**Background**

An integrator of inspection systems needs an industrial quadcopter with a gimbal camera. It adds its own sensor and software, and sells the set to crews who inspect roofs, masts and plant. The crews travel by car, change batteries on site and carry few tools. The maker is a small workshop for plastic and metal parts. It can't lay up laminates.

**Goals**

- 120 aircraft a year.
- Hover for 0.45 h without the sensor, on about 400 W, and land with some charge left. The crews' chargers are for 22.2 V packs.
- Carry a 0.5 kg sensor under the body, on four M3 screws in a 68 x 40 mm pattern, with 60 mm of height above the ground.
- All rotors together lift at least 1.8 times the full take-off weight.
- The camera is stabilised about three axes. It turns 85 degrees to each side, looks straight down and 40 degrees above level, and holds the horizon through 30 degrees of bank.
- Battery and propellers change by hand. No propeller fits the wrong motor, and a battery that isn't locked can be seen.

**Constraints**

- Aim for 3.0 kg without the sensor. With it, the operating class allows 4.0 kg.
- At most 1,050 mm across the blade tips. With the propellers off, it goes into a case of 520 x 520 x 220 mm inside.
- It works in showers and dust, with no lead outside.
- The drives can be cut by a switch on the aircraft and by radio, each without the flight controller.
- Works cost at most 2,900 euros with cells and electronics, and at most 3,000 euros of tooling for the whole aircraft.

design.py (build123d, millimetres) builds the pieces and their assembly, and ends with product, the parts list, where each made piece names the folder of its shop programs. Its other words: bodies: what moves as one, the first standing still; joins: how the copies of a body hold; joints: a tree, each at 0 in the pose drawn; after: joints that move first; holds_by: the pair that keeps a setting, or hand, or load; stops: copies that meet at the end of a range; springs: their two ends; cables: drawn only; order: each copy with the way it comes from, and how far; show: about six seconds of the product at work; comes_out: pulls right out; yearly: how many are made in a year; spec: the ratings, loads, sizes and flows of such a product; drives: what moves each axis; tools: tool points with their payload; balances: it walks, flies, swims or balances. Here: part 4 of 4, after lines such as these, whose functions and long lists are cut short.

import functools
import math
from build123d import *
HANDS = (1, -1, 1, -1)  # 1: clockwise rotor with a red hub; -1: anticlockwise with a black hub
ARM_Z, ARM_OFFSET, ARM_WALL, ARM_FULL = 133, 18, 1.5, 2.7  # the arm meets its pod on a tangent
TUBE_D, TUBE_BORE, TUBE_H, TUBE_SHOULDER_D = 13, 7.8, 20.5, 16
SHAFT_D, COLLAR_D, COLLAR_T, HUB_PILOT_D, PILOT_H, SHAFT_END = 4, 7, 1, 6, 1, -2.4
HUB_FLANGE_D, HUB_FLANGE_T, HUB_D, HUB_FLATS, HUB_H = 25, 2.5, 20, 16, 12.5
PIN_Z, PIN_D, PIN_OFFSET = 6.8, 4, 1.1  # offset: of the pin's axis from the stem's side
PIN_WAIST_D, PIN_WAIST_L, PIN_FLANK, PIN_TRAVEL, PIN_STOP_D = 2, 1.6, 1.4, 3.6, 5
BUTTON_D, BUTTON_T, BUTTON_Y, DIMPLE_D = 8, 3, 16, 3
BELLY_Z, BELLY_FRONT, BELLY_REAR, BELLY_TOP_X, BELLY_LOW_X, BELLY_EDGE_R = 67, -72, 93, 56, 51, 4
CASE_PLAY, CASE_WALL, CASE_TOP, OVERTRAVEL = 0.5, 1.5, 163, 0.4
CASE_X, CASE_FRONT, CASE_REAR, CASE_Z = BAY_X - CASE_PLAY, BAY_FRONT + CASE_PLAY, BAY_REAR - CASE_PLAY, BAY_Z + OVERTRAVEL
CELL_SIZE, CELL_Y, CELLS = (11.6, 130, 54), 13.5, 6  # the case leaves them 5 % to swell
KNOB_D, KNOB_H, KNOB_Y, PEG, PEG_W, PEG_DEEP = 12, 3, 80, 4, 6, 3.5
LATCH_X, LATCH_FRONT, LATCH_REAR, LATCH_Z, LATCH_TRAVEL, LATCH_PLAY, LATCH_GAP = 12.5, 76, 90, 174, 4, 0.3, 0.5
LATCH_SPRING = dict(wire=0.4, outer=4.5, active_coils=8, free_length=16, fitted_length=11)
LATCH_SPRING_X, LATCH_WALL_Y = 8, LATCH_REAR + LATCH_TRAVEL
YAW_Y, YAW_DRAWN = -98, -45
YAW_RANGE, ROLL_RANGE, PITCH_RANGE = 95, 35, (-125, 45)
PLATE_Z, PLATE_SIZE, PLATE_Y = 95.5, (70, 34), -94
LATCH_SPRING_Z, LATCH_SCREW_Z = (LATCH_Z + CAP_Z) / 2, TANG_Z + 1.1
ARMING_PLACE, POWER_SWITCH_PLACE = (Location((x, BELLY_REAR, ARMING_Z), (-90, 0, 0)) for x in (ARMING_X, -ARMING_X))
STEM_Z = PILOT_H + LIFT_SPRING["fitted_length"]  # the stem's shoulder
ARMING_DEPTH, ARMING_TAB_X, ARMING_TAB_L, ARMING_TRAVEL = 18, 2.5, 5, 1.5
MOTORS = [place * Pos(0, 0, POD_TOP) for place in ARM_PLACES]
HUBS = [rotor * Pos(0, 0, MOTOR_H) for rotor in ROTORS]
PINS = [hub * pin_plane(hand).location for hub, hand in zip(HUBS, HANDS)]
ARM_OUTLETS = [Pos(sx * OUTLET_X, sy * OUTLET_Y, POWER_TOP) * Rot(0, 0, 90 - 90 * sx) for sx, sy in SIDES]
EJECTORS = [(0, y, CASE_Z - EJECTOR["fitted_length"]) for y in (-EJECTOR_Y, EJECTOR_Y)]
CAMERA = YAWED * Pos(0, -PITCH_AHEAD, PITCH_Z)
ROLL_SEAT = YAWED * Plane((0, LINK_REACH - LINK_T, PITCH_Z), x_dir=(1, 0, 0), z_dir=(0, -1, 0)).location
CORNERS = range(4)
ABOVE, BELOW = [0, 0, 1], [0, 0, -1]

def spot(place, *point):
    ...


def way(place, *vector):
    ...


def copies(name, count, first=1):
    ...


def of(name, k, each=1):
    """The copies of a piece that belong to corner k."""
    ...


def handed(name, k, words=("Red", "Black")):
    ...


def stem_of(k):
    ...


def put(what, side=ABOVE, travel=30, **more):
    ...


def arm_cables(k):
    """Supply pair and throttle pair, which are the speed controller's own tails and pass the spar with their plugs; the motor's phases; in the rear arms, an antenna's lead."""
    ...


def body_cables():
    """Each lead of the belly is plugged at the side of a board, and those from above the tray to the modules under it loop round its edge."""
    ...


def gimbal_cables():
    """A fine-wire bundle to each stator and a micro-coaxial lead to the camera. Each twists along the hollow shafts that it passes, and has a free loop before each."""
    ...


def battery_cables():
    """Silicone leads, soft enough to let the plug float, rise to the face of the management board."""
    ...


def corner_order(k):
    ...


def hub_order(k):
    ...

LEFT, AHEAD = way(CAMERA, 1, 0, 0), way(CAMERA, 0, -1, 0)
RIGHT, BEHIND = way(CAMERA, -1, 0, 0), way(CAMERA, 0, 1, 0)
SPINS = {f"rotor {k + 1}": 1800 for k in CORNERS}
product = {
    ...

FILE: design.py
    "joints": [
        *[{"name": f"rotor {k + 1}", "type": "hinge", "on": "frame", "moves": f"rotor {k + 1}", "at": spot(MOTORS[k], 0, 0, TUBE_H / 2), "axis": [0, 0, -HANDS[k]]} for k in CORNERS],
        *[{"name": f"button {k + 1}", "type": "slide", "on": f"rotor {k + 1}", "moves": f"button {k + 1}", "at": spot(PINS[k], 0, 0, 0), "axis": way(PINS[k], 0, 0, -1), "range": [0, PIN_TRAVEL]} for k in CORNERS],
        *[{"name": f"propeller {k + 1}", "type": "slide", "on": f"rotor {k + 1}", "moves": f"propeller {k + 1}", "at": spot(HUBS[k], 0, 0, PIN_Z), "axis": ABOVE, "range": [0, HUB_H], "after": {f"button {k + 1}": PIN_TRAVEL}, "comes_out": True, "holds_by": [stem_of(k), *of("Release pin", k)]} for k in CORNERS],
        {"name": "yaw", "type": "hinge", "on": "frame", "moves": "yaw", "at": [0, YAW_Y, PLATE_Z - 2], "axis": ABOVE, "range": [-YAW_RANGE - YAW_DRAWN, YAW_RANGE - YAW_DRAWN]},
        {"name": "roll", "type": "hinge", "on": "yaw", "moves": "roll", "at": spot(ROLL_SEAT, 0, 0, 2), "axis": AHEAD, "range": [-ROLL_RANGE, ROLL_RANGE]},
        {"name": "pitch", "type": "hinge", "on": "roll", "moves": "pitch", "at": spot(CAMERA, 0, 0, 0), "axis": RIGHT, "range": list(PITCH_RANGE)},
        {"name": "battery", "type": "slide", "on": "frame", "moves": "battery", "at": [0, 0, ARM_Z], "axis": ABOVE, "range": [-OVERTRAVEL, 65], "after": {"latch": LATCH_TRAVEL}, "comes_out": True, "holds_by": ["Latch slide-1", "Hull-1"]},
        {"name": "latch", "type": "slide", "on": "battery", "moves": "latch", "at": [0, KNOB_Y, LATCH_SPRING_Z], "axis": [0, 1, 0], "range": [0, LATCH_TRAVEL]},
        *[{"name": name, "type": "slide", "on": "frame", "moves": f"{name} button", "at": spot(place, 0, 0, 1.5), "axis": [0, -1, 0], "range": [0, ARMING_TRAVEL]} for name, place in (("arming", ARMING_PLACE), ("power", POWER_SWITCH_PLACE))],
    ],
    "stops": [
        *[{"joint": f"button {k + 1}", "at": 0, "between": [*of("Release pin", k), stem_of(k)]} for k in CORNERS],
        *[{"joint": f"button {k + 1}", "at": PIN_TRAVEL, "between": [*of("Release pin", k), handed("hub base", k)]} for k in CORNERS],
        *[{"joint": f"propeller {k + 1}", "at": 0, "between": [handed("carrier", k), handed("hub base", k)]} for k in CORNERS],
        *[{"joint": "yaw", "at": side * YAW_RANGE - YAW_DRAWN, "between": ["Yaw stop pin-1", "Gimbal plate-1"]} for side in (-1, 1)],
        *[{"joint": "pitch", "at": end, "between": ["Camera head-1", "Pitch stop pin-1"]} for end in PITCH_RANGE],
        {"joint": "battery", "at": -OVERTRAVEL, "between": ["Battery case-1", "Hull-1"]},
        {"joint": "latch", "at": 0, "between": ["Latch bar-1", "Battery cover-1"]},
        {"joint": "latch", "at": LATCH_TRAVEL, "between": ["Latch bar-1", "Battery cover-1"]},
    ],
    "springs": [
        *[{"copy": f"Hub spring-{k + 1}", "from": [f"rotor {k + 1}", spot(PINS[k], 0, 0, HUB_FLATS / 2)], "to": [f"button {k + 1}", spot(PINS[k], 0, 0, BUTTON_Y)]} for k in CORNERS],
        *[{"copy": f"Lift spring-{k + 1}", "from": [f"rotor {k + 1}", spot(HUBS[k], 0, 0, PILOT_H)], "to": [f"propeller {k + 1}", spot(HUBS[k], 0, 0, STEM_Z)]} for k in CORNERS],
        *[{"copy": f"Latch spring-{n}", "from": ["battery", [x, LATCH_WALL_Y, LATCH_SPRING_Z]], "to": ["latch", [x, LATCH_WALL_Y - LATCH_SPRING["fitted_length"], LATCH_SPRING_Z]]} for n, x in ((1, -LATCH_SPRING_X), (2, LATCH_SPRING_X))],
        *[{"copy": f"Ejector spring-{n}", "from": ["frame", list(at)], "to": ["battery", [*at[:2], CASE_Z]]} for n, at in enumerate(EJECTORS, 1)],
    ],
    "drives": [
        *[{"joint": f"rotor {k + 1}", "by": of("Stator stack", k) + of("Magnet ring", k), "rated": 0.36, "peak": 0.5, "speed": 36000, "brake": False} for k in CORNERS],
        {"joint": "yaw", "by": ["Yaw stator-1", "Yaw rotor-1"], "rated": 0.03, "peak": 0.04, "speed": 300, "brake": False},
        {"joint": "roll", "by": ["Roll stator-1", "Roll rotor-1"], "rated": 0.02, "peak": 0.025, "speed": 300, "brake": False},
        {"joint": "pitch", "by": ["Pitch stator-1", "Pitch rotor-1"], "rated": 0.02, "peak": 0.025, "speed": 300, "brake": False},
    ],
    "tools": [{"on": "Belly-1", "at": [0, 0, BELLY_Z], "payload_kg": 0.5}],  # on the four payload inserts
    "balances": True,
    # Rails: 22.2 V, 65 A at most, from six cells through the management board (80 A protection, fuse, soft start) and the battery connector to the power board.
    #   The connector lies off the pack's centre, so the pack fits one way only. The pack stays dead until it is latched and the power switch closes its enable contacts.
    #   Drive bus, behind the power board's MOSFET switch: 22.2 V, 15.2 A each through an XT30 plug and a 16 AWG pair to the four speed controllers,
    #   and through three bullet contacts to each stator (20 A at the peak torque). Each controller measures its current and its bridge's heat,
    #   and holds its motor to 16 A from the supply, 20 A in the phases and 6000 rpm, however full the pack is.
    #   Before that switch: 12 V, 1.5 A to the radio and the gimbal driver; 5 V, 1.5 A to the flight controller, and on to the receiver.
    # Stop: the arming switch and the radio's kill contact lie in series in the MOSFET switch's gate circuit. Either cuts all four drives without the flight controller.
    # Flight controller: a throttle pair to each speed controller; serial leads to radio, gimbal driver and satellite receiver with compass;
    #   current, voltage, cell data and the state of the drive bus come through the power board's lead. If the link is lost, it lands the aircraft.
    # Gimbal driver: seven fine wires to each of the three motors with its angle sensors, threaded before their contacts go into the plug;
    #   one micro-coaxial lead with a 2 mm plug for the camera's power, video and inertial data. Video goes on to the radio, which has a coaxial lead to each rear leg.
    "cables": [*[lead for k in CORNERS for lead in arm_cables(k)], *body_cables(), *gimbal_cables(), *battery_cables()],
    "order": [
        {"put": ["Hull-1"]}, put(copies("Belly insert", 8) + copies("Board insert", 6) + copies("Hatch insert", 4), BELOW), put(copies("Tower insert", 3)),
        put(copies("Cross frame", 2), BELOW, 60), put(copies("Ejector spring", 2), ABOVE, 80),
        *[step for k in CORNERS for step in corner_order(k)],
        {"group": "power", "steps": [{"put": ["Power board-1"]}, put(["Battery socket-1", *copies("Arm socket", 4)])]},
        put("@power", BELOW), put(copies("Standoff", 4) + copies("Socket screw", 2), BELOW), *[put(of("Arm plug", k), way(ARM_OUTLETS[k], 1, 0, 0)) for k in CORNERS],
        {"group": "controller", "steps": [{"put": ["Flight controller-1"]}, put(copies("Controller grommet", 4), BELOW)]},
        {"group": "tray", "steps": [
            {"put": ["Tray-1"]}, put(copies("Clinch standoff", 12)), put(["Gimbal driver-1", "Radio-1"], BELOW), put(copies("Module screw", 8), BELOW),
            put("@controller", BELOW), put(copies("Controller screw", 4), BELOW),
        ]},
        put("@tray", BELOW), put(copies("Tray screw", 4), BELOW),
        put("Antenna tower-1"), put(copies("Tower screw", 3)), put("Satellite receiver-1"), put(copies("Receiver screw", 4)), put("Radome-1"),
        {"group": "camera", "steps": [
            {"put": ["Camera head-1"]}, put(["Pitch stator-1", "Pitch rotor-1"], RIGHT), put(copies("Head screw", 3), LEFT), put("Image sensor-1", LEFT),
            put("Side cap-1", LEFT), put(["Lens-1", "Lens glass-1"], AHEAD), put("Window-1", AHEAD),
        ]},
        {"group": "yaw link", "steps": [{"put": ["Yaw link-1"]}, put(["Cable liner-1", "Yaw stop pin-1"]), put(copies("Cable liner", 2, 2), BEHIND)]},
        {"group": "roll arm", "steps": [{"put": ["Roll arm-1"]}, put("Cable liner-4", BEHIND), put("Cable liner-5", RIGHT)]},
        {"group": "hatch", "steps": [{"put": ["Nose hatch-1"]}, put(copies("Tether insert", 2), BELOW)]},
        {"group": "gimbal", "steps": [
            {"put": ["Gimbal plate-1"]}, put(copies("Cable bush", 2)), put(["Yaw stator-1", "Yaw rotor-1"], BELOW), put(copies("Plate screw", 3)),
            put(copies("Damper", 4)), put("@hatch"), put(copies("Tether screw", 2), BELOW), put("@yaw link", BELOW, 40), put(copies("Link screw", 3), BELOW),
            put(["Roll stator-1", "Roll rotor-1"], AHEAD, 50), put(copies("Link screw", 3, 4), BEHIND), put("@roll arm", AHEAD, 50), put(copies("Arm screw", 3), AHEAD, 50),
            put("@camera", AHEAD, 50), put(copies("Arm screw", 3, 4), RIGHT), put("Pitch stop pin-1", RIGHT),
        ]},
        put("@gimbal", BELOW), put(copies("Hatch screw", 4), BELOW),
        {"group": "belly", "steps": [
            {"put": ["Belly-1"]}, put(copies("Payload insert", 4), BELOW), *[put([f"{name} switch-1", f"{name} button-1"], [0, 1, 0]) for name in ("Arming", "Power")],
            put(["Arming nut-1", "Power nut-1"], [0, -1, 0]), put("Belly gasket-1"),
        ]},
        put("@belly", BELOW, 50), put(copies("Belly screw", 8), BELOW, 45),
        # cells, management board and plug are wired in the open, and go into the case together
        {"group": "cells", "steps": [{"put": ["Cell pad-1"]}, *[put(cell) for cell in copies("Cell", CELLS)], put(copies("Top pad", 2)), put("End pad-1", [0, -1, 0]), put("Management board-1", [0, -1, 0])]},
        {"group": "battery", "steps": [
            {"put": ["Battery case-1"]}, put(copies("Plug insert", 2), ABOVE, 70), put("Bay seal-1", BELOW, 70), put(["@cells", "Battery plug-1"], ABOVE, 70), put(copies("Plug screw", 2), ABOVE, 70),
        ]},
        {"group": "cover", "steps": [{"put": ["Battery cover-1"]}, put("Latch wiper-1", BELOW)]},
        put("@battery", ABOVE, 70),
        {"put": ["Latch slide-1"], "path": [[0, LATCH_TRAVEL + 0.7, 0], [0, 0, 35]]}, put("@cover"), put("Latch bar-1"), put("Latch screw-1"),
        put(copies("Latch spring", 2)), put("Latch cap-1"), put(copies("Cap screw", 2)), put("Latch knob-1"),
        *[step for k in CORNERS for step in hub_order(k)],
    ],
    "show": [
        {"move": {"power": ARMING_TRAVEL}, "seconds": 0.2},
        {"move": {"arming": ARMING_TRAVEL}, "seconds": 0.2},
        {"move": {"yaw": -YAW_DRAWN, **{name: turn * 0.2 for name, turn in SPINS.items()}}, "seconds": 1},
        {"move": {"pitch": -90, **SPINS}, "seconds": 1.5, "steady": True},
        {"move": {"yaw": 120, "pitch": -35, "roll": 20, **{name: turn * 2 for name, turn in SPINS.items()}}, "seconds": 1.5, "steady": True},
        {"move": {"yaw": -20, "pitch": 10, "roll": -20, **{name: turn * 3 for name, turn in SPINS.items()}}, "seconds": 1.6, "steady": True},
        {"move": {"yaw": 0, "pitch": 0, "roll": 0, **{name: turn * 3.4 for name, turn in SPINS.items()}}, "seconds": 0.8},
    ],
    "spec": {
        "grams": 3000,
        "volts": 22.2,
        "watts": 400,
        "run_hours": 0.45,
        "loads": [{"on": f"Motor bell-{k + 1}", "newtons": 18.3, "way": ABOVE, "at": spot(HUBS[k], 0, 0, 0)} for k in CORNERS],
    },
}
